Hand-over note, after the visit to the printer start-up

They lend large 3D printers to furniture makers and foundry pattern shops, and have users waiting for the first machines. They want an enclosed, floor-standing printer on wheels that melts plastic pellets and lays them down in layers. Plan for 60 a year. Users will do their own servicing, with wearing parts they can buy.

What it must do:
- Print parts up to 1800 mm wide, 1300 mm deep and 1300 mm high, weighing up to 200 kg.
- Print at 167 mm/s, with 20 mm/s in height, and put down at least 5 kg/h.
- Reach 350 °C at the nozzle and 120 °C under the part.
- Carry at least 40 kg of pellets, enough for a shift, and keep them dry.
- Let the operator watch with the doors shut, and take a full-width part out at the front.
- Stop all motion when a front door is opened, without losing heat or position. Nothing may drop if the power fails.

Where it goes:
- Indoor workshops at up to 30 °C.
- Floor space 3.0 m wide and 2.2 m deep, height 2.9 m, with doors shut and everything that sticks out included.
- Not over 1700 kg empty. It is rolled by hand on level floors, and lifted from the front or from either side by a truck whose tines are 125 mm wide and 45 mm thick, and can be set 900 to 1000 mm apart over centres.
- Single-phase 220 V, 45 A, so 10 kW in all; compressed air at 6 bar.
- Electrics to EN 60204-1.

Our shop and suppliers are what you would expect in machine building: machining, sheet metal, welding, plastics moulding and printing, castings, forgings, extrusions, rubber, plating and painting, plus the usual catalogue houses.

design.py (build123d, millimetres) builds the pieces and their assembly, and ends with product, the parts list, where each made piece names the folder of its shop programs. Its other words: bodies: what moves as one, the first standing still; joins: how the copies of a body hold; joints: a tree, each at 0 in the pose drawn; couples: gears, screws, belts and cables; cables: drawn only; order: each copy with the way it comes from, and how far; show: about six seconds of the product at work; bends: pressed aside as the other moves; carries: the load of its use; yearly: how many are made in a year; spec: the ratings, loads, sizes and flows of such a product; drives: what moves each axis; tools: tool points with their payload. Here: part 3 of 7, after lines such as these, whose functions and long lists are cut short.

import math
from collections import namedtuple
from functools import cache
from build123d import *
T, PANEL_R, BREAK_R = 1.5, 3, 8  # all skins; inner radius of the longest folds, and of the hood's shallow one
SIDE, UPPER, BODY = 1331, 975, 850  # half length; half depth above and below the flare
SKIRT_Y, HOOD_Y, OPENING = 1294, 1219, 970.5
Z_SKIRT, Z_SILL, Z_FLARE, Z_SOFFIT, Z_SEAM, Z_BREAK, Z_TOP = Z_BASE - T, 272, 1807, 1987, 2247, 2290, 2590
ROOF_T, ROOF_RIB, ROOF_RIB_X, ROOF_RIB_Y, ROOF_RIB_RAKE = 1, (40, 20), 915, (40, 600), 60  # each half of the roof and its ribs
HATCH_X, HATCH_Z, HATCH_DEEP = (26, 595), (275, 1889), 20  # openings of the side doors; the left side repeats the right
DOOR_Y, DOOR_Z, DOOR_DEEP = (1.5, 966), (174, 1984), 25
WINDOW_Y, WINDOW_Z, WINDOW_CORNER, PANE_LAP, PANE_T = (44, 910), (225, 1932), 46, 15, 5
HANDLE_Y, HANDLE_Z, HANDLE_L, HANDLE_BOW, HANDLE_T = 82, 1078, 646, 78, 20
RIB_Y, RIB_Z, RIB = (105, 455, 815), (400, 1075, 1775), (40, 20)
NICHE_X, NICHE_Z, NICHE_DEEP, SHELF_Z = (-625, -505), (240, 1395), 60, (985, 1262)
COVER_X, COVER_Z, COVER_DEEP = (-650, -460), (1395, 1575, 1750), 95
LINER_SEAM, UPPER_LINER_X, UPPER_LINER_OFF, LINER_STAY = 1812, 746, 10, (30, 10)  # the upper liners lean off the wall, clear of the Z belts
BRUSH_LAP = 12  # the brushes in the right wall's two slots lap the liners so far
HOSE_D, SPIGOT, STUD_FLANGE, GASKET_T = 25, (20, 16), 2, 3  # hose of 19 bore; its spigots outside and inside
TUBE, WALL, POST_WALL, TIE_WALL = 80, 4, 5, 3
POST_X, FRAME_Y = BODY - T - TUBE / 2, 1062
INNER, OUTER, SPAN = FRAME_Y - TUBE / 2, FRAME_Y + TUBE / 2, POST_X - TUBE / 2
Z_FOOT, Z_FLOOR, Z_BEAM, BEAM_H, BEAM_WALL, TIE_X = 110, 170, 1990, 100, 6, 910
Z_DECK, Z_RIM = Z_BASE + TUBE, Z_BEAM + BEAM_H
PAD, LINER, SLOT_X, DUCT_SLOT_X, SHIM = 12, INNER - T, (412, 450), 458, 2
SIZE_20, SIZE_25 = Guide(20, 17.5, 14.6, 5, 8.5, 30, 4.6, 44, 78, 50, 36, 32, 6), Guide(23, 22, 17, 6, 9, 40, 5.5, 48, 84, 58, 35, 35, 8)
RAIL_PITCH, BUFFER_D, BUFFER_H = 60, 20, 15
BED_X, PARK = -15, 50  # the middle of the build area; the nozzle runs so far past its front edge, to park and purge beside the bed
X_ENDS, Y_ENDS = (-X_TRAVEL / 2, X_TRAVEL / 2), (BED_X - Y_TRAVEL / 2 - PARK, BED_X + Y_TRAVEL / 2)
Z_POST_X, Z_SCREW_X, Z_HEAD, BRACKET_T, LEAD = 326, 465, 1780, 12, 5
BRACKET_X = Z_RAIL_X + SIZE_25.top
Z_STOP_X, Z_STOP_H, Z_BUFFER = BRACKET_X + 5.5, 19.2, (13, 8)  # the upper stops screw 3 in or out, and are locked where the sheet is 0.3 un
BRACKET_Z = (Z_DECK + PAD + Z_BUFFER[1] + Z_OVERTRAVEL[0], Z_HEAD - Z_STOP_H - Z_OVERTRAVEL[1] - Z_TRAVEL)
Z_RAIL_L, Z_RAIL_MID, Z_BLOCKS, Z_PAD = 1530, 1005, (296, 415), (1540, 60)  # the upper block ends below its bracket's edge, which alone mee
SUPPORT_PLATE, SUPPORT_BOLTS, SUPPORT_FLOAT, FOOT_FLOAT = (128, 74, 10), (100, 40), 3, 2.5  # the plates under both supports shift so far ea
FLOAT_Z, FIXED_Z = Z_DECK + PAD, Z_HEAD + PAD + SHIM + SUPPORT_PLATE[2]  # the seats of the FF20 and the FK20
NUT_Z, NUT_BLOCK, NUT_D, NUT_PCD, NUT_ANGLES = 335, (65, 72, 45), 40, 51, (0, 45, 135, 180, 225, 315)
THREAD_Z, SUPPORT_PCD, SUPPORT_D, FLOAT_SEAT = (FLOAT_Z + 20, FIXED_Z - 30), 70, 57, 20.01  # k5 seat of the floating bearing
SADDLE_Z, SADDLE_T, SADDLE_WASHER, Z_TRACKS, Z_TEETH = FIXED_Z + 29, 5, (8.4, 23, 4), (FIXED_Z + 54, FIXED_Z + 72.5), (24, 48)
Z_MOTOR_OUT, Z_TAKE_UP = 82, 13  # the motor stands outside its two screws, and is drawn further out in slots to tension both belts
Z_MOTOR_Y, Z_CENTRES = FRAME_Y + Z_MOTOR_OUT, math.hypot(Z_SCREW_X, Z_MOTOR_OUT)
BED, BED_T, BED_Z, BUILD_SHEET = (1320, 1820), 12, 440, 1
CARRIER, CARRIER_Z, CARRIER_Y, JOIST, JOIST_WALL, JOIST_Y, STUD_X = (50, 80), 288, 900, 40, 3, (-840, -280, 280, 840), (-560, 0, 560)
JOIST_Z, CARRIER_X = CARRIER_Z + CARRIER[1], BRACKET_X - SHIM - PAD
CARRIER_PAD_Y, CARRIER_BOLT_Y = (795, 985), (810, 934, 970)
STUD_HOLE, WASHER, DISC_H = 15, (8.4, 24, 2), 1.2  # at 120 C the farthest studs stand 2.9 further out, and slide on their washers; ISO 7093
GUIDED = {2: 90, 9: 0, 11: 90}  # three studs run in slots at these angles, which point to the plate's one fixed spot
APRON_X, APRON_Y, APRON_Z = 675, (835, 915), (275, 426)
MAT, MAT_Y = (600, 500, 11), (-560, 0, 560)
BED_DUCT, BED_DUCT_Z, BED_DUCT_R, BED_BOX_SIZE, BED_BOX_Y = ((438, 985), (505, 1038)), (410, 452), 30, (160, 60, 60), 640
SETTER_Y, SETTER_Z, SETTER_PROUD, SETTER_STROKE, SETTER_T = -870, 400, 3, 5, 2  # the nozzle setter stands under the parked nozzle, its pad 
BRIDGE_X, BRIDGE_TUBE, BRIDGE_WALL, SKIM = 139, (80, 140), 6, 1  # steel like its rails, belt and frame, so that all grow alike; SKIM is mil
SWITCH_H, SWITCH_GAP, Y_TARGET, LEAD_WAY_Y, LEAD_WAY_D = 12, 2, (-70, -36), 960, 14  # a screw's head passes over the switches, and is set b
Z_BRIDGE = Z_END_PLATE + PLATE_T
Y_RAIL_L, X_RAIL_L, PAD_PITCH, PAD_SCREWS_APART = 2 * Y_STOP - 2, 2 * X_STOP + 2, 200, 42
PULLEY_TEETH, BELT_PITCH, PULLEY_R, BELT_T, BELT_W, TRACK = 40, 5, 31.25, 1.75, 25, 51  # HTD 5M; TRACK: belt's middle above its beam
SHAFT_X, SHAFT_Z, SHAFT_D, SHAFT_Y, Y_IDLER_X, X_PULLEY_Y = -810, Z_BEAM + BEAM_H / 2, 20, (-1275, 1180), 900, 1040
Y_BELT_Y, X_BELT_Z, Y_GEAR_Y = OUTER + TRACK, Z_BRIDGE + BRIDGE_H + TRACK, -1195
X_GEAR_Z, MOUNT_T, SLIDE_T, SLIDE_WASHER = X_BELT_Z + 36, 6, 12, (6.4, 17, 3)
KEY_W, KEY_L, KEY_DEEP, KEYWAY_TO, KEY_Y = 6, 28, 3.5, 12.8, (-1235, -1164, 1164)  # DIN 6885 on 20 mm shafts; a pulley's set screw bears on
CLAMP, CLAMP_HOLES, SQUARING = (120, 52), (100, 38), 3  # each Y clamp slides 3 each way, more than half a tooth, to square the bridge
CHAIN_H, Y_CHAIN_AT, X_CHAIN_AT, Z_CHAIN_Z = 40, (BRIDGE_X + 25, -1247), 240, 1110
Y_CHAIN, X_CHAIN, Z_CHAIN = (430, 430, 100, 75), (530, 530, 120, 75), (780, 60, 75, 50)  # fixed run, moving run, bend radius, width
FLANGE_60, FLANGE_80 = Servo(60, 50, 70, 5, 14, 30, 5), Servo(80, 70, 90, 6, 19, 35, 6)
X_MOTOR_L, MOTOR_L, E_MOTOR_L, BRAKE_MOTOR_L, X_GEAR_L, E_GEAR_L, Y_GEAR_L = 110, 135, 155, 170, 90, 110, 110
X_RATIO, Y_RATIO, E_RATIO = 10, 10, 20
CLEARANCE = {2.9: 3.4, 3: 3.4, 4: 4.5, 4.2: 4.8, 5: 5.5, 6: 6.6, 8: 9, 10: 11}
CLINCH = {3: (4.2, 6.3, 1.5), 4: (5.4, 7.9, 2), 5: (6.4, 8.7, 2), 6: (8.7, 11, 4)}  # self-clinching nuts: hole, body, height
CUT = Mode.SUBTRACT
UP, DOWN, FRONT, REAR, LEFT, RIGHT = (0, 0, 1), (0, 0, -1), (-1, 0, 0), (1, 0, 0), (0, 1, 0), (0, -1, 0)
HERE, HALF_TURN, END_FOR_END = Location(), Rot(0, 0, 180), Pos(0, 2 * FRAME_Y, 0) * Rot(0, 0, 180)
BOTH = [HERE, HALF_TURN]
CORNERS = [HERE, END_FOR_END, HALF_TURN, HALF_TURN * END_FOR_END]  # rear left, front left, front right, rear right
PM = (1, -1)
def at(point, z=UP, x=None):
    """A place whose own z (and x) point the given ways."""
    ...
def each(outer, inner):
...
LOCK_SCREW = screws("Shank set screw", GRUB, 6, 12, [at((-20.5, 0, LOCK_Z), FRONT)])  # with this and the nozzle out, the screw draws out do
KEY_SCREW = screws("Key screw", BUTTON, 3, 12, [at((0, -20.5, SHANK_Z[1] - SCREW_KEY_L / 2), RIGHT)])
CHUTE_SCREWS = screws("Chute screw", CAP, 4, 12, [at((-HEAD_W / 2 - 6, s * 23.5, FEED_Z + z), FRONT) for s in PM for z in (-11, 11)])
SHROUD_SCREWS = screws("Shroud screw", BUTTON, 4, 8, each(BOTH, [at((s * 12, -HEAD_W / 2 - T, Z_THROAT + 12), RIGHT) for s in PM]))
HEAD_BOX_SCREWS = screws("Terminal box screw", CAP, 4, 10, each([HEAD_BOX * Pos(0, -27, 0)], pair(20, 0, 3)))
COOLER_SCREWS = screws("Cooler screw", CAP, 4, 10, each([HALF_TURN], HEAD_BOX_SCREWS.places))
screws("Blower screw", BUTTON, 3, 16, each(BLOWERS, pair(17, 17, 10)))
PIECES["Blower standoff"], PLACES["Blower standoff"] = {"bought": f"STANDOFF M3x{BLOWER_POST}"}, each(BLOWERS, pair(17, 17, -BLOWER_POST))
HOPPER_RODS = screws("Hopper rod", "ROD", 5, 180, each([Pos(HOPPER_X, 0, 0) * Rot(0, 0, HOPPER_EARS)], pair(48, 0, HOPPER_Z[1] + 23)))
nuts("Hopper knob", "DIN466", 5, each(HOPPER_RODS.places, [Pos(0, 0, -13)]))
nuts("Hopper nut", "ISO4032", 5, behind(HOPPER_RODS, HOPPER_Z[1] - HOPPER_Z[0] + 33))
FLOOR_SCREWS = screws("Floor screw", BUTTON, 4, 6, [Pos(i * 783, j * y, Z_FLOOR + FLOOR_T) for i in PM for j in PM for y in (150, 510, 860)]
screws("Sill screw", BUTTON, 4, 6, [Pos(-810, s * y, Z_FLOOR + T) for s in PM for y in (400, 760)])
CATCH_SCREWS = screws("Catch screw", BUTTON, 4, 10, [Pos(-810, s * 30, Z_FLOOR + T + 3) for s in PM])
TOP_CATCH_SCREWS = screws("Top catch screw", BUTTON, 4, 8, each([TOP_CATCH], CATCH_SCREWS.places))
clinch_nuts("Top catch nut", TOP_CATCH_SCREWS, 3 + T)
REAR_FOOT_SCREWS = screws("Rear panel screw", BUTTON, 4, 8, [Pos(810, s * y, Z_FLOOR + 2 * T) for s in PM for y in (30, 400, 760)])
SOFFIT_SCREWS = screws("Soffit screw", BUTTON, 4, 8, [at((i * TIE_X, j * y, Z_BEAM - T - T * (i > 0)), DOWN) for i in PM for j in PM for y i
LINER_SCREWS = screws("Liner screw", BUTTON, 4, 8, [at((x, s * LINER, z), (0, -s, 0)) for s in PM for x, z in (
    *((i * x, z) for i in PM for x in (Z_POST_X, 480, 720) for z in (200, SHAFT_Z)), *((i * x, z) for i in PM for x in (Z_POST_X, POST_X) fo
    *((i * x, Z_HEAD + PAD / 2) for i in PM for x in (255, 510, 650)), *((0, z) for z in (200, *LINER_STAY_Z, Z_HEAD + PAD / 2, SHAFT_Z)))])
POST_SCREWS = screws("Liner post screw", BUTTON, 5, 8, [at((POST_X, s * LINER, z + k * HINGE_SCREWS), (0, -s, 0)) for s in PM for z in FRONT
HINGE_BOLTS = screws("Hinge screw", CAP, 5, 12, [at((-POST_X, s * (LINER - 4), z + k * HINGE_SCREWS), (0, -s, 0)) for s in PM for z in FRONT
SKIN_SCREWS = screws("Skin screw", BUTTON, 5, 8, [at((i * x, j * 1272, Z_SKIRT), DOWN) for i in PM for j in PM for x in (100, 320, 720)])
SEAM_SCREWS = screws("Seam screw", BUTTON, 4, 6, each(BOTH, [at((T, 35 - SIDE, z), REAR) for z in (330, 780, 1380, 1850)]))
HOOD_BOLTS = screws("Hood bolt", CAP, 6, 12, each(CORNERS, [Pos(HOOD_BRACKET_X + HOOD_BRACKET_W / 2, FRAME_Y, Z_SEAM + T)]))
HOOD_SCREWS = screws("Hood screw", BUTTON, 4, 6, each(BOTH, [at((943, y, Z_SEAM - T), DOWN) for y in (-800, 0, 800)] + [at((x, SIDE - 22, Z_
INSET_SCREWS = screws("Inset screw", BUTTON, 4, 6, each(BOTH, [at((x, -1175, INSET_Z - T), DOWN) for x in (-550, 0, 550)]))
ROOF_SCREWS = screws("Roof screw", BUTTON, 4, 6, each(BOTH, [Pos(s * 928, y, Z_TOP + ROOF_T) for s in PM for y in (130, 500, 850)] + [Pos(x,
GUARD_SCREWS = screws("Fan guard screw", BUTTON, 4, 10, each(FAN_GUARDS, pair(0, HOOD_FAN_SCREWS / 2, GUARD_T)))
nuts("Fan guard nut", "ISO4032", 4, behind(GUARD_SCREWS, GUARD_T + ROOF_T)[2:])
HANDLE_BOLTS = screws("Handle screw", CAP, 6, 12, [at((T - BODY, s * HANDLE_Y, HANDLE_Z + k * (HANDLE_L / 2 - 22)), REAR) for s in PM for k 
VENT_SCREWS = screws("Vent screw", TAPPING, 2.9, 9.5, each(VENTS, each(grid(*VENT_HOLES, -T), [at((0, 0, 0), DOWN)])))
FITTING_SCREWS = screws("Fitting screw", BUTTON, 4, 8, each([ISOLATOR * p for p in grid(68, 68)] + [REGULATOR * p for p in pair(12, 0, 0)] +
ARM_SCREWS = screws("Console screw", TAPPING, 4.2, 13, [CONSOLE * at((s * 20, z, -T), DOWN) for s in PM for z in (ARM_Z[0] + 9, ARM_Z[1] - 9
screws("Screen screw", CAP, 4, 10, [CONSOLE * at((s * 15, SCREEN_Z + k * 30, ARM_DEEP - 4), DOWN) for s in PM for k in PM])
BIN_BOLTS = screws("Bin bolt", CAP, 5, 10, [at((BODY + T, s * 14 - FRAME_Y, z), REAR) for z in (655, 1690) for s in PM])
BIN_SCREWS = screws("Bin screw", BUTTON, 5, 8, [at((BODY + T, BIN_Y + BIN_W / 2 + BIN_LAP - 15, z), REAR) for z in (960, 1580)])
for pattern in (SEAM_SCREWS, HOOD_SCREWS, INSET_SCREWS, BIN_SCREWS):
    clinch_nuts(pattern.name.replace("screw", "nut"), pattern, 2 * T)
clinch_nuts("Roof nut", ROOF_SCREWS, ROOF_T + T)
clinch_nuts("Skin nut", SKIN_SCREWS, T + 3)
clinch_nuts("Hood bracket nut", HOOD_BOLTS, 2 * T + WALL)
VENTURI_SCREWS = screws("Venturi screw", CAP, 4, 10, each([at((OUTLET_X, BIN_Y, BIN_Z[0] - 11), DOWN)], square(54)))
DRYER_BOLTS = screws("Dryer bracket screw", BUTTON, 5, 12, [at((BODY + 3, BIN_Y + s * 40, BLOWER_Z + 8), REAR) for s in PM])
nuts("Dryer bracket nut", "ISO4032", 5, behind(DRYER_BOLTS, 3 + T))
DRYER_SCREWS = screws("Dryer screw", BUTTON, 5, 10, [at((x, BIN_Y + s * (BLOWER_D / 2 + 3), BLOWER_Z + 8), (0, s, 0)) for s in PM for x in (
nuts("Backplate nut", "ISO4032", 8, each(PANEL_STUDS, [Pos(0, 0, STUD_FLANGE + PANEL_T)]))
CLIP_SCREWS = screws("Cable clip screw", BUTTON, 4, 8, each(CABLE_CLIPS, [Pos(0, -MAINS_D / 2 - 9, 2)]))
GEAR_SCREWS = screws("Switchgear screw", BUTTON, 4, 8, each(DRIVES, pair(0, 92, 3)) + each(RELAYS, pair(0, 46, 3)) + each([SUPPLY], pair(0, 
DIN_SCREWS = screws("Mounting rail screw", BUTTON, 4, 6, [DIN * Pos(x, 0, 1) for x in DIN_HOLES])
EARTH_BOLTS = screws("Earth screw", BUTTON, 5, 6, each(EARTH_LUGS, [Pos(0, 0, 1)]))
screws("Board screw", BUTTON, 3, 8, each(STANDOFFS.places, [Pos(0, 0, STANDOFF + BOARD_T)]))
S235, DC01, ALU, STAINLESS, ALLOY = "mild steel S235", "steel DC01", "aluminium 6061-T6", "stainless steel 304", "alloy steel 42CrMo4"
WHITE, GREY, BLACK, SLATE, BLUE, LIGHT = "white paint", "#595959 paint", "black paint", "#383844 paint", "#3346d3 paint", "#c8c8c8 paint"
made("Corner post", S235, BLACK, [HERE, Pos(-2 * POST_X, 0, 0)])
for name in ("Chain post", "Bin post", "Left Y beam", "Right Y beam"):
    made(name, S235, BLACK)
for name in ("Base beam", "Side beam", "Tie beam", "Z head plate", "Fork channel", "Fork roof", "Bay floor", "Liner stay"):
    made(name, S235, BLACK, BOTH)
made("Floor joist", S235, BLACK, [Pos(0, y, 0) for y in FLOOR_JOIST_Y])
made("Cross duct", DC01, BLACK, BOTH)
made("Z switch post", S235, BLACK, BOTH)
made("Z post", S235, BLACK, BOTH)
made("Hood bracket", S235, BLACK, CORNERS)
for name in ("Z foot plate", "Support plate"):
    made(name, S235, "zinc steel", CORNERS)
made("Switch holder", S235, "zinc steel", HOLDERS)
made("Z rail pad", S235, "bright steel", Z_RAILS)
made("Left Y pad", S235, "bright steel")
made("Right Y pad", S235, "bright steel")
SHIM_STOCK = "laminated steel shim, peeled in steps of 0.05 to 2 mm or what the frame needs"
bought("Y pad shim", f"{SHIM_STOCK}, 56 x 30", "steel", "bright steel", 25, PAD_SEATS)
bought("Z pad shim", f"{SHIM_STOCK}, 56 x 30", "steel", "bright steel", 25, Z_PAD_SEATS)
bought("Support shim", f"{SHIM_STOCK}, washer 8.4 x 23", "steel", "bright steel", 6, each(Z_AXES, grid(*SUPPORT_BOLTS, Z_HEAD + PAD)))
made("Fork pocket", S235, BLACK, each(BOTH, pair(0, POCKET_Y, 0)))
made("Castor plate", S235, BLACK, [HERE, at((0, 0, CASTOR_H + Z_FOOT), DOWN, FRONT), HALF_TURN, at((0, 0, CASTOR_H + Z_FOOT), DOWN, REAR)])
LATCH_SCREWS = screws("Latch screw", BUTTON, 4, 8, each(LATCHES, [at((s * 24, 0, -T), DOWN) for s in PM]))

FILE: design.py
def slot_brush(edge, duct):
    """Two rows of bristles close a slot of the bay's wall; they are drawn parted where the bed's bracket stands."""
    x0, x1, (z0, z1) = BRACKET_X, BRACKET_X + BRACKET_T, BRACKET_Z
    middle = (x0 + x1) / 2
    beside = [(x1, BED_DUCT_Z[0] - 40), (edge - 6, BED_DUCT_Z[0] - 18), (edge - 6, z1)] if duct else [(x1, z1)]
    with BuildPart() as p:
        block(SLOT_X[0] - BRUSH_LAP, edge + BRUSH_LAP, LINER - T, LINER, Z_DECK, LINER_SEAM)
        prism([(middle, z0 - 20), (x1, z0), *beside, (middle, z1 + 40), (x0, z1), (x0, z0)], T, Plane.XZ.offset(-LINER), CUT)
        block(middle - 0.25, middle + 0.25, LINER - T, LINER, z1, Z_HEAD, CUT)
    return p.part


def make_fore_slot_brush():
    return slot_brush(DUCT_SLOT_X, True)


def make_aft_slot_brush():
    return slot_brush(SLOT_X[1], False)


def make_column_cover():  # the tapered box above the niche
    with BuildPart() as p:
        (x0, x1), (z0, z1, z2), y = COVER_X, COVER_Z, LINER - COVER_DEEP
        sheet(T, RIGHT, on_y(y, rect(x0, x1, z1, z2)), flange((x0 + 1.7, y, z1), (x1 - 1.7, y, z1), (0, COVER_DEEP / 2, z0 - z1), 1),
              *[on_x(x, [(y, z1 + 4), (y, z2), (LINER, z2), (LINER, z0), (y + COVER_DEEP / 2, z0), (y + 5, z1 - 19)]) for x in (x0, x1)])
    return p.part


RIB_X = BODY - T - RIB[1] / 2
for name in ("Right front skin", "Right rear skin", "Console pillar", "Left front pillar", "Left rear pillar", "Bin pillar", "Isolator box", "Air box", "Inlet box",
             "Left rear panel", "Right rear panel"):
    made(name, DC01, WHITE)
for name in ("Fore side door", "Aft side door"):
    made(name, DC01, WHITE, BOTH)
made("Left front skin", DC01, WHITE, [HALF_TURN])
made("Left rear skin", DC01, WHITE, [HALF_TURN])
made("Flare cheek", DC01, WHITE, [HALF_TURN, Pos(0, 2 * OPENING - T, 0), HERE, HALF_TURN * Pos(0, 2 * OPENING - T, 0)])
made("Door stop", DC01, "dark grey paint", each(BOTH, [at((0, 0, sum(HATCH_Z)), DOWN, FRONT), HERE]))
made("Left door", DC01, SLATE)
made("Right door", DC01, SLATE)
bought("Pane", "toughened glass 5 mm, cut and drilled to size", "glass", "clear", 19400, [HERE, at((0, 0, sum(WINDOW_Z)), DOWN, REAR)])
bought("Setting block", "glazing setting block, 80 long, EPDM 80 Shore", "rubber EPDM", "black rubber", 45, [Pos(T - BODY, s * y, DOOR_Z[0] + T) for s in PM for y in (250, 700)])
made("Handle", ALU, "aluminium", [at((-BODY, s * HANDLE_Y, HANDLE_Z), LEFT, FRONT) for s in PM])
made("Sill", DC01, WHITE, BOTH)
for name in ("Front fascia", "Rear fascia", "Left fascia cheek", "Right fascia cheek"):
    made(name, DC01, GREY)
for name in ("Hood end", "Hood recess"):
    made(name, DC01, GREY, BOTH)
for name in ("Hood side", "Inset ledge", "Roof panel"):
    made(name, DC01, WHITE, BOTH)
made("Blue inset", DC01, BLUE, BOTH)
made("Roof rib", S235, WHITE, each(BOTH, [Pos(0, y, Z_TOP + ROOF_T) for y in ROOF_RIB_Y]))
made("Upright rib", S235, WHITE, [Pos(RIB_X, s * y, 0) for s in PM for y in RIB_Y])
for k, name in enumerate(("Inner rib", "Outer rib")):
    made(name, S235, WHITE, [Pos(RIB_X, y + RIB[0] / 2, z) for y in (RIB_Y[k], -RIB_Y[k + 1]) for z in RIB_Z])
made("Floor panel", DC01, "dark grey paint", BOTH)
made("Middle liner", DC01, LIGHT, BOTH)
made("Upper liner", DC01, LIGHT, BOTH)
made("End liner", DC01, LIGHT, BOTH)
for name in ("Hose liner", "Niche liner", "Niche", "Column cover", "Tool rack"):
    made(name, DC01, LIGHT)
for name, edge, place in (("Fore slot brush", DUCT_SLOT_X, HALF_TURN), ("Aft slot brush", SLOT_X[1], Pos(0, T - 2 * LINER, 0))):
    bought(name, f"brush seal for a {edge - SLOT_X[0]} mm slot, two rows of nylon bristles, self-adhesive, cut to length", "PA6", "black plastic", 110, [place], flexible=True)
made("Niche shelf", DC01, LIGHT, [Pos(0, 0, z) for z in SHELF_Z])


# ======================================================================== standard fasteners
def screw(d, length, head, socket, deep):
    tip = min(0.12 * d, 0.6 if d < 8 else 0.8)
    with BuildPart() as p:
        turned([(0, -length), (d / 2 - tip, -length), (d / 2, tip - length), *head, (0, head[-1][1])])
        polygon(socket, 6, head[-1][1] - deep, head[-1][1], CUT)
    return p.part


@cache
def make_cap_screw(d, length):
    r, key = {3: (2.75, 2.5), 4: (3.5, 3), 5: (4.25, 4), 6: (5, 5), 8: (6.5, 6), 10: (8, 8)}[d]
    return screw(d, length, [(d / 2, 0), (r, 0), (r, 0.9 * d), (0.9 * r, d)], key, 0.55 * d)


@cache
def make_button_screw(d, length):
    r, key = {3: (2.85, 2), 4: (3.8, 2.5), 5: (4.75, 3), 6: (5.25, 4)}[d]
    return screw(d, length, [(d / 2, 0), (r, 0), (0.9 * r, 0.22 * d), (0.42 * d, 0.55 * d)], key, 0.35 * d)


def make_countersunk_screw(d, length):
    return screw(d, length, [(d / 2, -0.62 * d), (1.12 * d, 0)], {6: 4, 8: 5}[d], 0.4 * d)


@cache
def make_set_screw(d, length):
    return screw(d, length, [(d / 2, 0)], d / 2, 0.5 * d)


@cache
def make_tapping_screw(d, length):
    with BuildPart() as p:
        turned([(0, -length), (0.1 * d, -length), (d / 2, 0.8 * d - length), (d / 2, 0), (0.95 * d, 0), (0.95 * d, 0.45 * d), (0.62 * d, 0.8 * d), (0, 0.8 * d)])
        block(-0.45 * d, 0.45 * d, -0.1 * d, 0.1 * d, 0.4 * d, d, CUT, [HERE, Rot(0, 0, 90)])
    return p.part


@cache
def make_nut(d):
    across, high = {4: (7, 3.2), 5: (8, 4.7), 6: (10, 5.2), 8: (13, 6.8)}[d]
    with BuildPart() as p:
        polygon(across, 6, 0, high)
        rod(d, 0, high, CUT)
    return p.part


@cache
def make_insert_nut(d):
    across, high, top = {6: (10, 5.2, 7), 8: (13, 6.8, 9.2)}[d]
    with BuildPart() as p:
        polygon(across, 6, 0, high)
        turned([(0, high), (0.47 * across, high), (0.4 * across, top), (0, top)])
        rod(d, 0, top, CUT)
    return p.part


@cache
def make_clinch_nut(d):
    hole, body, high = CLINCH[d]
    with BuildPart() as p:
        turned([(d / 2, -0.9), (hole / 2, -0.9), (hole / 2, 0), (body / 2, 0), (body / 2, high), (d / 2, high)])
    return p.part


def make_clinch_standoff(d, length):
    with BuildPart() as p:
        turned(rect(d / 2, CLINCH[d][0] / 2, 0, length))
    return p.part


def weld_stud(length):
    with BuildPart() as p:
        turned([(0, 0), (6.5, 0), (6.5, STUD_FLANGE), (4, STUD_FLANGE), (4, length), (0, length)])
    return p.part


def grommet(hole, wall):
    with BuildPart() as p:
        r = hole / 2
        turned([(0, -wall - 2), (r + 1.5, -wall - 2), (r + 1.5, -wall), (r, -wall), (r, 0), (r + 2, 0), (r + 1, 2), (0, 2)])
    return p.part


def make_knurled_nut(d):
    with BuildPart() as p:
        turned([(d / 2, 0), (d, 0), (d, 1.3 * d), (2 * d, 1.3 * d), (2 * d, 2.3 * d), (d / 2, 2.3 * d)])
    return p.part


def make_threaded_rod(d, length):
    with BuildPart() as p:
        turned([(0, -length), (0.38 * d, -length), (d / 2, 0.12 * d - length), (d / 2, 0), (0, 0)])
    return p.part


def make_dowel(d, length):
    with BuildPart() as p:
        turned([(0, 0), (d / 2 - 0.5, 0), (d / 2, 1), (d / 2, length - 1), (d / 2 - 0.5, length), (0, length)])
    return p.part


# ======================================================================== bought drive units
def rail_section(guide, length, play, mode=Mode.ADD):
    w, n, h = guide.w / 2 + play, guide.waist / 2 + play, guide.h
    half = [(w, -play), (w, 0.45 * h), (n, 0.58 * h), (n, 0.68 * h), (w, 0.8 * h), (w, 0.95 * h + play), (w - 0.05 * h, h + play)]
    prism(half + [(-y, z) for y, z in half[::-1]], length, Plane.YZ.offset(-length / 2), mode)


def rail(guide, length):
    with BuildPart() as p:
        rail_section(guide, length, 0)
        r = guide.screw / 2 + 0.5
        turned([(0, -guide.h), (r, -guide.h), (r, 0), (r + 1.8, 0), (r + 1.8, guide.h), (0, guide.h)], CUT, rail_holes(guide, length))
    return p.part


def carriage(g):
    with BuildPart() as p:
        block(-g.steel / 2, g.steel / 2, -g.block_w / 2, g.block_w / 2, g.gap, g.top)
        block(-g.block_l / 2, g.block_l / 2, 0.7 - g.block_w / 2, g.block_w / 2 - 0.7, g.gap, g.top - 1.3)  # end caps and wipers
        rail_section(g, g.block_l, 0.15, CUT)
        rod(g.screw, g.top - g.deep, g.top, CUT, grid(g.along, g.across))
    return p.part


def make_x_rail():
    return rail(SIZE_20, X_RAIL_L)


def make_y_rail():
    return rail(SIZE_20, Y_RAIL_L)


def make_z_rail():
    return rail(SIZE_25, Z_RAIL_L)


def make_x_block():
    return carriage(SIZE_20)


def make_y_block():
    return carriage(SIZE_20)


def make_z_block():
    return carriage(SIZE_25)


for axis, guide, length, rails, cars, rail_grams, car_grams in (("X", SIZE_20, X_RAIL_L, X_RAILS, X_CARS, 2.21, 300), ("Y", SIZE_20, Y_RAIL_L, Y_RAILS, Y_CARS, 2.21, 300),
                                                                 ("Z", SIZE_25, Z_RAIL_L, Z_RAILS, Z_CARS, 3.21, 510)):
    unit = f"profile rail {5 * guide.screw - 5}, {length:.0f} long, with two standard carriages"
    bought(f"{axis} rail", unit, "bearing steel", "ground steel", round(rail_grams * length), rails)
    bought(f"{axis} block", unit, "bearing steel", "ground steel", car_grams, cars, threads=threads(guide.screw, grid(guide.along, guide.across), guide.top, guide.top - guide.deep))


def servo(size, length):
    """Case of an AC servo with its encoder cap and two sockets: the flange's face is z = 0."""
    half = size.flange / 2
    with BuildPart() as p:
        block(-half, half, -half, half, -8, 0)
        rod(size.pilot - 0.02, 0, 3)
        polygon(size.flange - 3, 8, 28 - length, -8)
        polygon(size.flange - 6, 8, -length, 28 - length)
        block(half - 4, half + 12, -12, 12, 36 - length, 58 - length)  # power and brake socket
        block(half - 4, half + 10, -9, 9, 6 - length, 22 - length)  # encoder socket
        rod(CLEARANCE[size.screw], -8, 0, CUT, square(size.pcd))
        rod(size.shaft + 0.1, -40, 3, CUT)
    return p.part


def keyed(d, key, z0, z1, key_z):
    """A shaft with its key (DIN 6885) toward +x."""
    rod(d, z0, z1)
    block(0, d / 2 + key / 2 - 0.5, -key / 2, key / 2, *key_z)


def keyway(d, key, z0, z1):
    rod(d, z0, z1, CUT)
    block(0, d / 2 + key / 2 - 0.2, -key / 2, key / 2, z0, z1, CUT)


def servo_shaft(size):
    with BuildPart() as p:
        keyed(size.shaft, size.key, -39.5, size.shaft_l, (7, size.shaft_l - 2))
    return p.part


def make_x_motor():
    return servo(FLANGE_60, X_MOTOR_L)


def make_y_motor():
    return servo(FLANGE_80, MOTOR_L)


def make_e_motor():  # a size up from the other axes: in air at 50 C it still gives the screw 48 N m
    return servo(FLANGE_80, E_MOTOR_L)


def make_z_motor():
    return servo(FLANGE_80, BRAKE_MOTOR_L)


def make_x_motor_shaft():
    return servo_shaft(FLANGE_60)


def make_y_motor_shaft():
    return servo_shaft(FLANGE_80)


def make_e_motor_shaft():
    return servo_shaft(FLANGE_80)


def make_z_motor_shaft():
    return servo_shaft(FLANGE_80)


for axis, unit, grams, places in (("X", "AC servo motor 400 W 220 V, 60 flange, 1.27 N m, 3000 rpm, 17-bit encoder", 1250, [X_MOTOR]),
                                  ("Y", "AC servo motor 750 W 220 V, 80 flange, 2.39 N m, 3000 rpm, 17-bit encoder", 2600, [Y_MOTOR]),
                                  ("E", "AC servo motor 1 kW 220 V, 80 flange, 3.18 N m, 3000 rpm, 17-bit encoder", 3200, [E_MOTOR]),
                                  ("Z", "AC servo motor 750 W 220 V with 24 V spring brake, 80 flange, 2.39 N m, 3000 rpm, 17-bit encoder", 3500, Z_MOTORS)):
    bought(f"{axis} motor", unit, "aluminium", "black paint", grams, places)
    bought(f"{axis} motor shaft", unit, "steel", "bright steel", 85 if axis == "X" else 170, places)


def adapter(size, place):
    """The motor's seat on a reducer; the place is the motor's flange."""
    half = max(size.flange / 2, 31)
    block(-half, half, -half, half, 0, 22, places=[place])
    rod(size.pilot, 0, 4, CUT, [place])
    rod(32.2, 0, 44, CUT, [place])
    rod(size.screw, 0, 22, CUT, each([place], square(size.pcd)))


def reducer(size, length):
    with BuildPart() as p:
        block(-40, 40, -40, 40, -8, 0)
        rod(59.98, 0, 3)
        rod(78, 22 - length, -8)
        adapter(size, Pos(0, 0, -length))
        rod(20.1, -length, 3, CUT)
        rod(6.6, -8, 0, CUT, square(90))
        rod(6 if size.pcd == 90 else 9, -length, -8, CUT, square(90))  # the key passes here
    return p.part


def reducer_input(size, reach=0):
    with BuildPart() as p:
        rod(32, 5, 43.5)
        if reach:
            rod(12, 43.5, reach)
        keyway(size.shaft, size.key, 5, size.shaft_l + 2)
    return p.part


def reducer_output(length):
    with BuildPart() as p:
        keyed(20, KEY_W, 43.7 - length, 40, (9, 37))
    return p.part


def make_x_reducer():
    return reducer(FLANGE_60, X_GEAR_L)


def make_e_reducer():
    return reducer(FLANGE_80, E_GEAR_L)


def make_y_reducer():
    with BuildPart() as p:
        block(-40, 40, -40, 40, -80, 0)
        rod(78, 22, Y_GEAR_L - 40, places=[Y_INPUT])
        adapter(FLANGE_80, Y_INPUT)
        rod(12.2, 0, Y_GEAR_L, CUT, [Y_INPUT])
        rod(32.1, -80, 0, CUT)
        rod(6, -14, 0, CUT, square(80))
    return p.part


def make_x_reducer_input():
    return reducer_input(FLANGE_60)


def make_e_reducer_input():
    return reducer_input(FLANGE_80)


def make_y_reducer_input():
    return reducer_input(FLANGE_80, Y_GEAR_L - 16.2)


def make_x_reducer_output():
    return reducer_output(X_GEAR_L)


def make_e_reducer_output():
    return reducer_output(E_GEAR_L)


def make_y_reducer_output():
    with BuildPart() as p:
        rod(32, -80, 0)
        keyway(SHAFT_D, KEY_W, -80, 0)
    return p.part


for axis, unit, grams, gear, motor, holes in (
        ("X", f"planetary reducer {X_RATIO}:1, size 80, for a 60 flange, with clamp hub", 1900, X_GEAR, X_MOTOR, threads(5, square(70, -X_GEAR_L), 0, 22)),
        ("E", f"planetary reducer {E_RATIO}:1, size 80, two stages, 110 N m, with clamp hub", 2500, E_GEAR, E_MOTOR, threads(6, square(90, -E_GEAR_L), 0, 22)),
        ("Y", f"right-angle planetary reducer {Y_RATIO}:1, size 80, hollow shaft 20, with a clamp hub at each end", 3600, Y_GEAR, Y_MOTOR, threads(6, each([Y_INPUT], square(90)), 0, 22) + threads(6, square(80), 0, -14))):
    bought(f"{axis} reducer", unit, "steel", "aluminium", grams, [gear], threads=holes)
    bought(f"{axis} reducer input", unit, "steel", "bright steel", 150, [motor])
    bought(f"{axis} reducer output", unit, "steel", "bright steel", 300, [gear])


def pulley_radius(teeth):
    return round(teeth * BELT_PITCH / (2 * math.pi) - 0.58, 2)


def toothed(teeth, width, tracks=(0,)):
    """HTD 5M teeth between flanges; each track's middle is given."""
    r, step = pulley_radius(teeth), 2 * math.pi / teeth
    rim = [((r - deep) * math.cos((k + f) * step), (r - deep) * math.sin((k + f) * step)) for k in range(teeth) for f, deep in ((-0.17, 0), (0.17, 0), (0.35, 2.1), (0.65, 2.1))]
    for z in tracks:
        prism(rim, width + 2, Plane.XY.offset(z - width / 2 - 1))
        rod(2 * r + 2.4, width / 2 + 1, width / 2 + 2.5, places=[Pos(0, 0, z), at((0, 0, z), DOWN)])


def set_screw_hole(d, z):
    rod(d, 0, 40, CUT, [at((0, 0, z), REAR)])


def make_drive_pulley():
    with BuildPart() as p:
        toothed(PULLEY_TEETH, BELT_W)
        rod(42, 15, 27)
        keyway(SHAFT_D, KEY_W, -15, 27)
        set_screw_hole(6, 21)
    return p.part


def make_z_pulley():
    with BuildPart() as p:
        toothed(Z_TEETH[1], 15)
        rod(36, -18, -10)
        rod(17, -18, 10, CUT)
        set_screw_hole(5, -14)
    return p.part


def make_z_motor_pulley():
    with BuildPart() as p:
        low = Z_TRACKS[0] - SADDLE_Z
        toothed(Z_TEETH[0], 15, [z - SADDLE_Z for z in Z_TRACKS])
        rod(37, low - 18, low - 10)
        keyway(FLANGE_80.shaft, FLANGE_80.key, 0, 60)
        set_screw_hole(5, low - 14)
    return p.part


def make_idler():
    with BuildPart() as p:
        toothed(PULLEY_TEETH, BELT_W, [TRACK])
        rod(20.1, 0, 80, CUT)
    return p.part

def make_idler_axle():
    with BuildPart() as p:
        turned([(5.25, SLIDE_T), (14, SLIDE_T), (14, TRACK - 15.5), (10, TRACK - 15.5), (10, TRACK + 16), (5.25, TRACK + 16)])
    return p.part


def belt(r1, r2, centres, width):
    def loop(a, b):
        lean = math.asin((a - b) / centres)
        p, q = (a * math.sin(lean), a * math.cos(lean)), (centres + b * math.sin(lean), b * math.cos(lean))
        return Wire([Edge.make_line(p, q), Edge.make_three_point_arc(q, (centres + b, 0), (q[0], -q[1])),
                     Edge.make_line((q[0], -q[1]), (p[0], -p[1])), Edge.make_three_point_arc((p[0], -p[1]), (-a, 0), p)])
    with BuildPart() as p:
        extrude(Face(loop(r1 + BELT_T, r2 + BELT_T), [loop(r1, r2)]), amount=width / 2, both=True)
    return p.part


def make_x_belt():
    return belt(PULLEY_R, PULLEY_R, 2 * X_PULLEY_Y, BELT_W)


def make_y_belt():
    return belt(PULLEY_R, PULLEY_R, Y_IDLER_X - SHAFT_X, BELT_W)


def make_z_belt():
    return belt(*map(pulley_radius, Z_TEETH), Z_CENTRES, 15)


def make_belt_clamp_plate():
    with BuildPart() as p:
        block(-CLAMP[0] / 2, CLAMP[0] / 2, -CLAMP[1] / 2, CLAMP[1] / 2, -10, 0)
        block(-CLAMP[0], CLAMP[0], -BELT_W / 2 - 0.5, BELT_W / 2 + 0.5, -BELT_T, 0, CUT)
        rod(6, -10, 0, CUT, grid(*CLAMP_HOLES))
    return p.part


radial = lambda d, z, r0, r1: threads(d, [at((0, 0, z), REAR)], r0, r1)
bought("Drive pulley", "timing pulley HTD 5M, 40 teeth, 25 mm belt, bore 20, keyway", "aluminium", "aluminium", 270, PULLEYS, threads=radial(6, 21, 12.8, 21))
bought("Z pulley", "timing pulley HTD 5M, 48 teeth, 15 mm belt, bore 17", "aluminium", "aluminium", 240, Z_PULLEYS, threads=radial(5, -14, 8.5, 18))
bought("Z motor pulley", "twin timing pulley HTD 5M, 24 teeth, two 15 mm belts, bore 19, keyway", "steel", "blackened steel", 240, Z_MOTORS, threads=radial(5, Z_TRACKS[0] - 14 - SADDLE_Z, 12.3, 18.5))
unit = "toothed idler pulley HTD 5M, 40 teeth, with two sealed bearings and axle sleeve"
bought("Idler", unit, "aluminium", "aluminium", 260, TENSIONERS)
bought("Idler axle", unit, "steel", "bright steel", 160, TENSIONERS)
bought("X belt", "timing belt HTD 5M, polyurethane with steel cords, 25 wide, 4360 long", "rubber", "black rubber", 520, [at((BRIDGE_X, -X_PULLEY_Y, X_BELT_Z), UP, LEFT)], flexible=True)
bought("Y belt", "timing belt HTD 5M, polyurethane with steel cords, 25 wide, 3620 long", "rubber", "black rubber", 440, [at((SHAFT_X, s * Y_BELT_Y, SHAFT_Z), LEFT) for s in PM], flexible=True)
bought("Z belt", "timing belt HTD 5M, 15 wide, endless, 1125 long", "rubber", "black rubber", 65,
       each(BOTH, [at((0, Z_MOTOR_Y, z), UP, (s * Z_SCREW_X, -Z_MOTOR_OUT, 0)) for s, z in zip(PM, Z_TRACKS)]), flexible=True)
bought("Belt clamp plate", "toothed clamping plate for HTD 5M belt 25", "aluminium", "aluminium", 150, Y_CLAMPS + [X_CLAMP], threads=threads(6, grid(*CLAMP_HOLES), 0, -10))


def make_ball_screw():
    low, high = THREAD_Z
    with BuildPart() as p:
        turned([(0, low - 16), (9.5, low - 16), (FLOAT_SEAT / 2, low - 15.5), (FLOAT_SEAT / 2, low), (12.5, low), (12.5, high), (10, high), (10, high + 64), (8.5, high + 64), (8.5, high + 113.5), (8, high + 114), (0, high + 114)])
        block(7.5, 10, -10, 10, high + 65, high + 114, CUT)  # flat for the pulley's set screw
    return p.part


def make_ball_nut():
    with BuildPart() as p:
        rod(62, NUT_Z - 10, NUT_Z)
        block(-31, 31, -24, 24, NUT_Z - 10, NUT_Z, Mode.INTERSECT)
        turned([(0, NUT_Z), (NUT_D / 2 - 0.01, NUT_Z), (NUT_D / 2 - 0.01, NUT_Z + 40), (NUT_D / 2 - 1, NUT_Z + 41), (0, NUT_Z + 41)])
        rod(25.4, 0, 2 * NUT_Z, CUT)
        rod(6.6, 0, NUT_Z, CUT, NUT_HOLES)
    return p.part


def support_flange(z, thick, seat):
    block(-34, 34, -34, 34, z, z + thick)
    rod(85, z, z + thick, Mode.INTERSECT)
    rod(6.6, z, z + thick, CUT, square(SUPPORT_PCD))
    rod(11, z + seat, z + thick, CUT, square(SUPPORT_PCD))


def make_fixed_support():
    with BuildPart() as p:
        support_flange(FIXED_Z, 22, 12)
        rod(SUPPORT_D, THREAD_Z[1], FIXED_Z)
        rod(30.1, 0, Z_BEAM, CUT)
    return p.part


def make_fixed_support_sleeve():  # inner rings of the angular-contact pair, spacers and lock nut M20 x 1
    with BuildPart() as p:
        z = THREAD_Z[1]
        turned([(10, z), (15, z), (15, z + 53), (17, z + 53), (17, z + 64), (10, z + 64)])
    return p.part


def make_floating_support():
    with BuildPart() as p:
        support_flange(FLOAT_Z, 11, 5)
        rod(SUPPORT_D, FLOAT_Z + 11, THREAD_Z[0] - 0.5)
        rod(28.7, 0, Z_BEAM, CUT)
    return p.part


def make_floating_support_ring():
    with BuildPart() as p:
        turned(rect(10, 14.3, THREAD_Z[0] - 14, THREAD_Z[0]))
    return p.part


def make_flange_bearing():
    with BuildPart() as p:
        prism([(50, 11), (9, 29), (-9, 29), (-50, 11), (-50, -11), (-9, -29), (9, -29), (50, -11)], 11)
        rod(24, 0, 11, places=pair(45, 0, 0))
        rod(56, 0, 25.5)
        rod(30.1, 0, 26, CUT)
        rod(12, 0, 11, CUT, pair(45, 0, 0))
    return p.part


def make_flange_bearing_ring():
    with BuildPart() as p:
        turned(rect(10, 15, 2.3, 33.3))
        rod(5, -16, 16, CUT, [at((0, 0, 29.5), LEFT)])
    return p.part


def make_buffer():
    with BuildPart() as p:
        turned([(0, -10), (3, -10), (3, 0), (BUFFER_D / 2, 0), (BUFFER_D / 2, BUFFER_H), (0, BUFFER_H)])
    return p.part


def make_z_buffer():
    d, h = Z_BUFFER
    with BuildPart() as p:
        turned([(0, -Z_BUFFERS.length), (Z_BUFFERS.d / 2, -Z_BUFFERS.length), (Z_BUFFERS.d / 2, 0), (d / 2, 0), (d / 2, h - 1), (d / 2 - 1, h), (0, h)])
    return p.part


def make_home_switch():  # it senses on its top, over the origin
    with BuildPart() as p:
        block(-24, 7, -9, 9, 0, SWITCH_H)
        rod(3.4, -SWITCH_H, 0, CUT, SWITCH_HOLES)
        rod(6, 0, 4, CUT, SWITCH_HOLES)
    return p.part


def make_shaft_key():
    with BuildPart() as p:
        slots(KEY_L, KEY_W, 0, KEY_W, mode=Mode.ADD)
    return p.part


unit = f"ball screw and nut 25 x 5, thread {THREAD_Z[1] - THREAD_Z[0]} long, ends machined for FK20 and FF20"
bought("Ball screw", unit, "bearing steel", "bright steel", 5700, Z_AXES, threads=threads(20, [HERE], THREAD_Z[1] + 50, THREAD_Z[1] + 64, True, 1))
bought("Ball nut", unit, "bearing steel", "grey steel", 368, Z_AXES)
unit = "ball screw support unit FK20, angular-contact bearing pair and lock nut"
bought("Fixed support", unit, "steel", "blackened steel", 950, Z_AXES)
bought("Fixed support sleeve", unit, "bearing steel", "bright steel", 200, Z_AXES, threads=threads(20, [HERE], THREAD_Z[1] + 53, THREAD_Z[1] + 64, False, 1))
unit = "ball screw support unit FF20, ball bearing 6204"
bought("Floating support", unit, "steel", "blackened steel", 350, Z_AXES)
bought("Floating support ring", unit, "bearing steel", "bright steel", 35, Z_AXES)
unit = "oval flanged bearing unit UCFL204, shaft 20"
bought("Flange bearing", unit, "cast iron", "#2f5f4a paint", 390, BEARING_UNITS)
bought("Flange bearing ring", unit, "bearing steel", "bright steel", 90, BEARING_UNITS, threads=[t for s in PM for t in threads(5, [at((0, 0, 29.5), (0, s, 0))], 10, 15)])
bought("Buffer", "rubber buffer 20 x 15 with M6 x 10 stud", "rubber", "black rubber", 12, each(STOPS, [BUFFER_STUD]), threads=threads(6, [HERE], 0, -10, True))
bought("Z buffer", "polyurethane buffer 13 x 8, 90 Shore, with M8 x 10 stud", "TPU", "#d9a520 rubber", 6, Z_BUFFERS.places, threads=threads(Z_BUFFERS.d, [HERE], 0, -Z_BUFFERS.length, True))
bought("Home switch", "inductive proximity switch 24 V, NPN, flat, top-sensing, 4 mm range", "PBT", "yellow plastic", 20, HOME_SWITCHES)
bought("Shaft key", "parallel key DIN6885 A 6 x 6 x 28", "steel C45", "bright steel", 8, [at((SHAFT_X, y, SHAFT_Z + SHAFT_D / 2 - KEY_DEEP), UP, LEFT) for y in KEY_Y])


def chain(fixed, moving, radius, width):
    w, h, wall = width / 2, CHAIN_H, 6
    bend = math.pi * radius

    def link(s):
        turn = min(max(s - fixed, 0) / radius, math.pi)
        x = min(s, fixed) + radius * math.sin(turn) - max(s - fixed - bend, 0)
        return Pos(x, 0, h / 2 + radius * (1 - math.cos(turn))) * Rot(0, -math.degrees(turn), 0)

    links = [link(s) for s in range(50, int(fixed + bend + moving) - 20, 50)]
    with BuildPart() as p:
        with BuildSketch(Plane.XZ.offset(-w)):
            with Locations((fixed, h / 2 + radius)):
                Circle(radius + h / 2)
                Circle(radius - h / 2, mode=CUT)
                Rectangle(2 * radius, 4 * radius, align=(Align.MAX, Align.CENTER), mode=CUT)
            with Locations((fixed, 0)):
                Rectangle(fixed, h, align=(Align.MAX, Align.MIN))
            with Locations((fixed, 2 * radius)):
                Rectangle(moving, h, align=(Align.MAX, Align.MIN))
        extrude(amount=width)
        block(-fixed, 2 * fixed + 2 * radius, wall - w, w - wall, -1, 3 * radius, CUT)
        block(0, 40, -w, w, 0, 3)
        for z in (0.5 - h / 2, h / 2 - 3.5):  # cross bars
            block(17, 33, -w + 1, w - 1, z, z + 3, places=[place * Pos(-25, 0, 0) for place in links])
        block(-1, 1, -w, w, 8, h, CUT, [place * Pos(24, 0, 0) for place in links[:-1]])  # gaps between the links
        rod(4.5, 0, 3, CUT, each([Pos(20, 0, 0)], pair(0, 12, 0)))
    return p.part


def make_y_chain():
    return chain(*Y_CHAIN)


def make_x_chain():
    return chain(*X_CHAIN)


def make_bed_chain():
    return chain(*Z_CHAIN)


def chain_end(width):
    with BuildPart() as p:
        w = width / 2
        block(0, 50, -w - 4, w + 4, -40, 0)
        block(0, 50, -w - 0.3, w + 0.3, -40, -6, CUT)
        rod(4, -6, 0, CUT, each([Pos(25, 0, 0)], pair(0, 12, 0)))
    return p.part


def make_y_chain_end():
    return chain_end(Y_CHAIN[3])


def make_x_chain_end():
    return chain_end(X_CHAIN[3])


def make_bed_chain_end():
    return chain_end(Z_CHAIN[3])


for name, place, end, (a, b, r, w) in zip(("Y chain", "X chain", "Bed chain"), CHAINS, CHAIN_ENDS, (Y_CHAIN, X_CHAIN, Z_CHAIN)):
    unit = f"cable chain 33 x {w - 12}, radius {r}, with end connectors"
    bought(name, unit, "PA6-GF30", "black plastic", round(1.1 * (a + b + math.pi * r)), [place])
    bought(f"{name} end", unit, "PA6-GF30", "black plastic", 50, [end], threads=threads(4, each([Pos(25, 0, 0)], pair(0, 12, 0)), 0, -6))


# ======================================================================== Z axis and bed
def make_z_bracket():
    with BuildPart() as p:
        z0, z1 = BRACKET_Z
        prism([(CARRIER_Y - 110, CARRIER_Z), (CARRIER_Y + 25, CARRIER_Z), (LINER - 20, z0), (OUTER - 4, z0), (OUTER - 4, z1), (LINER - 40, z1),
               (CARRIER_Y + 25, JOIST_Z - 2), (CARRIER_Y - 110, JOIST_Z - 2)], BRACKET_T, Plane.YZ.offset(BRACKET_X))
        clear(Z_CAR_SCREWS, CARRIER_BOLTS)
        tap(NUT_BLOCK_SCREWS, opposite(BED_DUCT_SCREWS))
    return p.part


def make_nut_housing():
    with BuildPart() as p:
        block(NUT_FACE - NUT_BLOCK[0], NUT_FACE, FRAME_Y - NUT_BLOCK[1] / 2, FRAME_Y + NUT_BLOCK[1] / 2, NUT_Z, NUT_Z + NUT_BLOCK[2])
        rod(NUT_D, NUT_Z, NUT_Z + NUT_BLOCK[2], CUT, Z_AXES[:1])  # H7 seat of the ball nut
        lead_in(NUT_D, at((Z_SCREW_X, FRAME_Y, NUT_Z), DOWN))
        clear(NUT_BLOCK_SCREWS)
        tap_blind(NUT_SCREWS, opposite(Z_ARM_SCREWS))
    return p.part


def make_motor_saddle():
    with BuildPart() as p:
        foot, top = Z_HEAD + PAD + SADDLE_T, SADDLE_Z + SADDLE_T
        y0, y1 = Z_MOTOR_Y - 50, Z_MOTOR_Y + 50
        sheet(SADDLE_T, UP, on_z(top, rect(-56, 56, y0, y1)), *[f for s in PM for f in strip(on_y(y0, [(s * 56, top), (s * 56, foot), (s * 112, foot)]), LEFT, y1 - y0)])
        rod(FLANGE_80.pilot + 0.2, 0, SADDLE_T, CUT, Z_MOTORS)
        slots(11 + 2 * Z_TAKE_UP, SADDLE_SCREWS.d + 2 * SUPPORT_FLOAT, -SADDLE_SCREWS.length, 0, each(SADDLE_SCREWS.places, [Rot(0, 0, 90)]))  # wide, so that the two belts pull equally wherever their screws are set
        clear(Z_MOTOR_SCREWS)
    return p.part


def make_saddle_washer():
    return ring(*SADDLE_WASHER[:2], 0, SADDLE_WASHER[2])


def make_bed_washer():
    return ring(*WASHER[:2], 0, WASHER[2])


def make_bed_spring():  # 1.5 high when free; a quarter turn of its nut holds the stud down with 380 N
    with BuildPart() as p:
        turned([(4.1, DISC_H - 0.7), (11.5, 0), (11.5, 0.7), (4.1, DISC_H)])
    return p.part


def make_carrier_beam():
    with BuildPart() as p:
        tube(*CARRIER, WALL, 2 * CARRIER_Y, at((CARRIER_X - CARRIER[0] / 2, -CARRIER_Y, CARRIER_Z + CARRIER[1] / 2), LEFT))
        tap(opposite(BED_BOX_SCREWS))
    return p.part


def make_carrier_pad():
    with BuildPart() as p:
        block(CARRIER_X, CARRIER_X + PAD, *CARRIER_PAD_Y, CARRIER_Z + 8, JOIST_Z - 8)
        tap(CARRIER_BOLTS)
    return p.part


def make_carrier_shim():  # takes up the welded carrier's tolerance, so that it doesn't strain the guides
    with BuildPart() as p:
        block(BRACKET_X - SHIM, BRACKET_X, *CARRIER_PAD_Y, CARRIER_Z + 8, JOIST_Z - 8)
        clear(CARRIER_BOLTS)
    return p.part


def make_bed_joist():
    with BuildPart() as p:
        tube(JOIST, JOIST, JOIST_WALL, 2 * (APRON_X - T), at((T - APRON_X, 0, JOIST_Z + JOIST / 2), REAR))
        rod(STUD_HOLE, JOIST_Z, BED_Z, CUT, [Pos(x, 0, 0) for x in STUD_X])
    return p.part


def make_stud_guide():
    with BuildPart() as p:
        extrude(rounded(28, 28, 3), amount=WASHER[2], dir=UP)
        slots(16, 8.2, 0, WASHER[2])
    return p.part


def make_bed_apron():
    with BuildPart() as p:
        (low, high), (z0, z1) = APRON_Y, APRON_Z
        face = on_x(-APRON_X, [(-low, z0), (low, z0), (high, z1), (-high, z1)])
        sheet(T, FRONT, *tray(face, REAR, 90, (1, 3), 4), flange(face[2], face[3], REAR, 18, 70), r=PANEL_R)
    return p.part


def make_bed_plate():
    with BuildPart() as p:
        extrude(Pos(BED_X, 0, BED_Z - BED_T) * rounded(*BED, 10), amount=BED_T, dir=UP)
        turned([(0, -BED_T), (4.5, -BED_T), (4.5, -4.5), (9, 0), (0, 0)], CUT, STUD_SCREWS.places)
        tap_blind(EARTH_BOLTS, SETTER_SCREWS)
    return p.part


def make_build_sheet():  # the first layer sticks to it, and it covers the studs' heads
    with BuildPart() as p:
        extrude(rounded(BED[0] - 4, BED[1] - 4, 8), amount=BUILD_SHEET, dir=UP)
    return p.part


def make_heater_mat():
    with BuildPart() as p:
        block(-MAT[0] / 2, MAT[0] / 2, -MAT[1] / 2, MAT[1] / 2, -MAT[2], 0)
    return p.part


def make_setter_bracket():  # it hangs on the plate itself, and so keeps the plate's height
    with BuildPart() as p:
        x, z = BED_FRONT - SETTER_T, SETTER_Z
        sheet(SETTER_T, UP, *strip(on_y(SETTER_Y - 20, [(Y_ENDS[0] - 18, z), (x, z), (x, BED_Z)]), LEFT, 40))
        rod(12.5, -SETTER_T, 0, CUT, [SETTER])
        clear(SETTER_SCREWS)
    return p.part


SETTER_H = BED_Z + BUILD_SHEET + SETTER_PROUD - SETTER_Z


def make_nozzle_setter():  # the hot nozzle is wiped and touched off on it before each print
    with BuildPart() as p:
        top = SETTER_H - 4 - SETTER_STROKE
        turned([(0, -14), (6, -14), (6, 0), (11, 0), (11, top), (4.05, top), (4.05, 12), (0, 12)])
    return p.part


def make_nozzle_setter_pad():
    with BuildPart() as p:
        turned([(0, 13 + SETTER_STROKE), (4, 13 + SETTER_STROKE), (4, SETTER_H - 4), (10, SETTER_H - 4), (10, SETTER_H), (0, SETTER_H)])
    return p.part


def make_nozzle_setter_nut():
    return panel_nut(12)


def make_bed_chain_arm():
    with BuildPart() as p:
        x = CHAIN_ENDS[2].position.X
        sheet(3, FRONT, *strip(on_y(-FRAME_Y - 21, [(x, NUT_Z + 15), (x, NUT_Z + 60), (-NUT_FACE, NUT_Z + 60), (-NUT_FACE, NUT_Z + 18)]), LEFT, 42))
        clear(CHAIN_END_SCREWS, Z_ARM_SCREWS)
    return p.part


def make_bed_duct():  # leads the bed's cables past the ball screw and through the liner's slot
    (x0, y0), (x1, y1), (low, high) = *BED_DUCT, BED_DUCT_Z
    with BuildPart() as p:
        for half, wall, mode in ((8, 0, Mode.ADD), (6, 2, CUT)):
            with BuildSketch(Plane.XY.offset(low + wall)):
                with BuildLine():
                    for s in PM:
                        FilletPolyline((x0 - s * half, y0), (x0 - s * half, y1 + s * half), (x1, y1 + s * half), radius=BED_DUCT_R + s * half)
                    Line((x0 - half, y0), (x0 + half, y0))
                    Line((x1, y1 - half), (x1, y1 + half))
                make_face()
            extrude(amount=high - low - 2 * wall, dir=UP, mode=mode)
        block(x0 - 8, x0 - 4, y0, y0 + 23, low - 17, low)
        clear(opposite(BED_DUCT_SCREWS))
    return p.part


def make_bed_terminal_box():
    w, h, deep = BED_BOX_SIZE
    with BuildPart() as p:
        extrude(rounded(w, h, 4), amount=deep, dir=UP)
        block(-w / 2 - 18, w / 2 + 18, -10, 10, 0, 3)
        rod(CLEARANCE[BED_BOX_SCREWS.d], 0, 3, CUT, pair(w / 2 + 10, 0, 0))
    return p.part


made("Z bracket", S235, LIGHT, [turn * Pos(shift, 0, 0) for turn in BOTH for shift in (0, -2 * BRACKET_X - BRACKET_T)])
made("Nut housing", ALU, "aluminium", CORNERS)
made("Motor saddle", S235, "zinc steel", BOTH)
bought("Saddle washer", "thick hardened clamping washer M8, DIN 6340", "steel", "zinc steel", 11, each(SADDLE_SCREWS.places + SUPPORT_SCREWS.places, [Pos(0, 0, -SADDLE_WASHER[2])]))
bought("Bed washer", "large washer M8, ISO 7093", "steel", "zinc steel", 6, each(PLAIN_STUDS, [Pos(0, 0, JOIST_Z + JOIST)]))
made("Stud guide", S235, WHITE, [STUDS[k - 1] * Pos(0, 0, JOIST_Z + JOIST) * Rot(0, 0, turn) for k, turn in GUIDED.items()])
bought("Bed spring", "disc spring DIN 2093, 23 x 8.2 x 0.7", "spring steel", "blackened steel", 2, behind(STUD_SCREWS, BED_Z - JOIST_Z))
made("Carrier beam", S235, WHITE, BOTH)
made("Carrier pad", S235, WHITE, each(BOTH, [HERE, at((0, 0, CARRIER_Z + JOIST_Z), DOWN, REAR)]))

bought("Carrier shim", f"{SHIM_STOCK}, 190 x 64", "steel", "bright steel", 180, PLACES["Carrier pad"])
made("Bed joist", S235, WHITE, [Pos(0, y, 0) for y in JOIST_Y])
made("Bed apron", DC01, WHITE, BOTH)
made("Bed plate", ALU, "aluminium")
bought("Build sheet", "glass-epoxy sheet G11, 1 mm, 180 C, self-adhesive, cut to size", "FR4", "#eeeeea plastic", 4400, [Pos(BED_X, 0, BED_Z)])
bought("Heater mat", "silicone heater mat 220 V 800 W, self-adhesive, insulated below, with thermistor and 150 C thermal cut-out", "silicone", "#b5482a rubber", 1500,
       [Pos(s * (MAT[0] / 2 + 20), y, BED_Z - BED_T) for y in MAT_Y for s in PM])
made("Bed chain arm", S235, "zinc steel")
made("Setter bracket", STAINLESS, "stainless steel")
unit = "tool setter switch M12 x 1, sprung carbide pad 20, 5 mm overtravel, break contact 24 V, to 200 C, with lock nut"
bought("Nozzle setter", unit, "stainless steel", "stainless steel", 70, [SETTER], threads=threads(12, [HERE], 0, -14, True, 1))
bought("Nozzle setter pad", unit, "stainless steel", "ground steel", 18, [SETTER])
bought("Nozzle setter nut", unit, "stainless steel", "stainless steel", 2, [SETTER * Pos(0, 0, -SETTER_T)], threads=threads(12, [HERE], 0, -3, False, 1))
made("Bed duct", "PA12", "black plastic", [HALF_TURN])
bought("Bed terminal box", "junction box 160 x 60 x 60 with ceramic terminals, six 5 A fuses and cable glands", "aluminium", "grey paint", 520, [BED_BOX])


# ======================================================================== gantry
def make_cross_shaft():
    with BuildPart() as p:
        rod(SHAFT_D, *SHAFT_Y, places=[at((SHAFT_X, 0, SHAFT_Z), LEFT)])
        slots(KEY_L, KEY_W, 0, KEY_W, PLACES["Shaft key"])
    return p.part


def make_nut_plate():  # lies inside the beam, behind a flanged bearing
    with BuildPart() as p:
        extrude(Pos(0, 0, -BEAM_WALL) * rounded(120, 44, 4), amount=PAD, dir=DOWN)
        rod(24, -BEAM_WALL - PAD, 0, CUT)
        rod(BEARING_BOLTS.d, -BEAM_WALL - PAD, 0, CUT, pair(45, 0, 0))
    return p.part


def make_y_drive_mount():
    with BuildPart() as p:
        y, top = Y_GEAR_Y, Z_RIM + MOUNT_T
        sheet(MOUNT_T, UP, *strip(on_x(SHAFT_X - 45, [(-INNER - 8, top), (y, top), (y, SHAFT_Z - 45)]), REAR, 90))
        rod(36, -1, MOUNT_T + 1, CUT, [Y_GEAR])
        clear(Y_MOUNT_SCREWS, Y_GEAR_SCREWS)
    return p.part


def make_x_drive_mount():
    with BuildPart() as p:
        sheet(MOUNT_T, UP, *strip(on_y(X_PULLEY_Y - 45, [(BRIDGE_X - 45, X_GEAR_Z), (X_MOUNT_X, X_GEAR_Z), (X_MOUNT_X, Z_BRIDGE + 65)]), LEFT, 90))
        rod(60.2, -1, MOUNT_T + 1, CUT, [X_GEAR])
        clear(X_MOUNT_SCREWS)
        tap(X_GEAR_SCREWS)
    return p.part
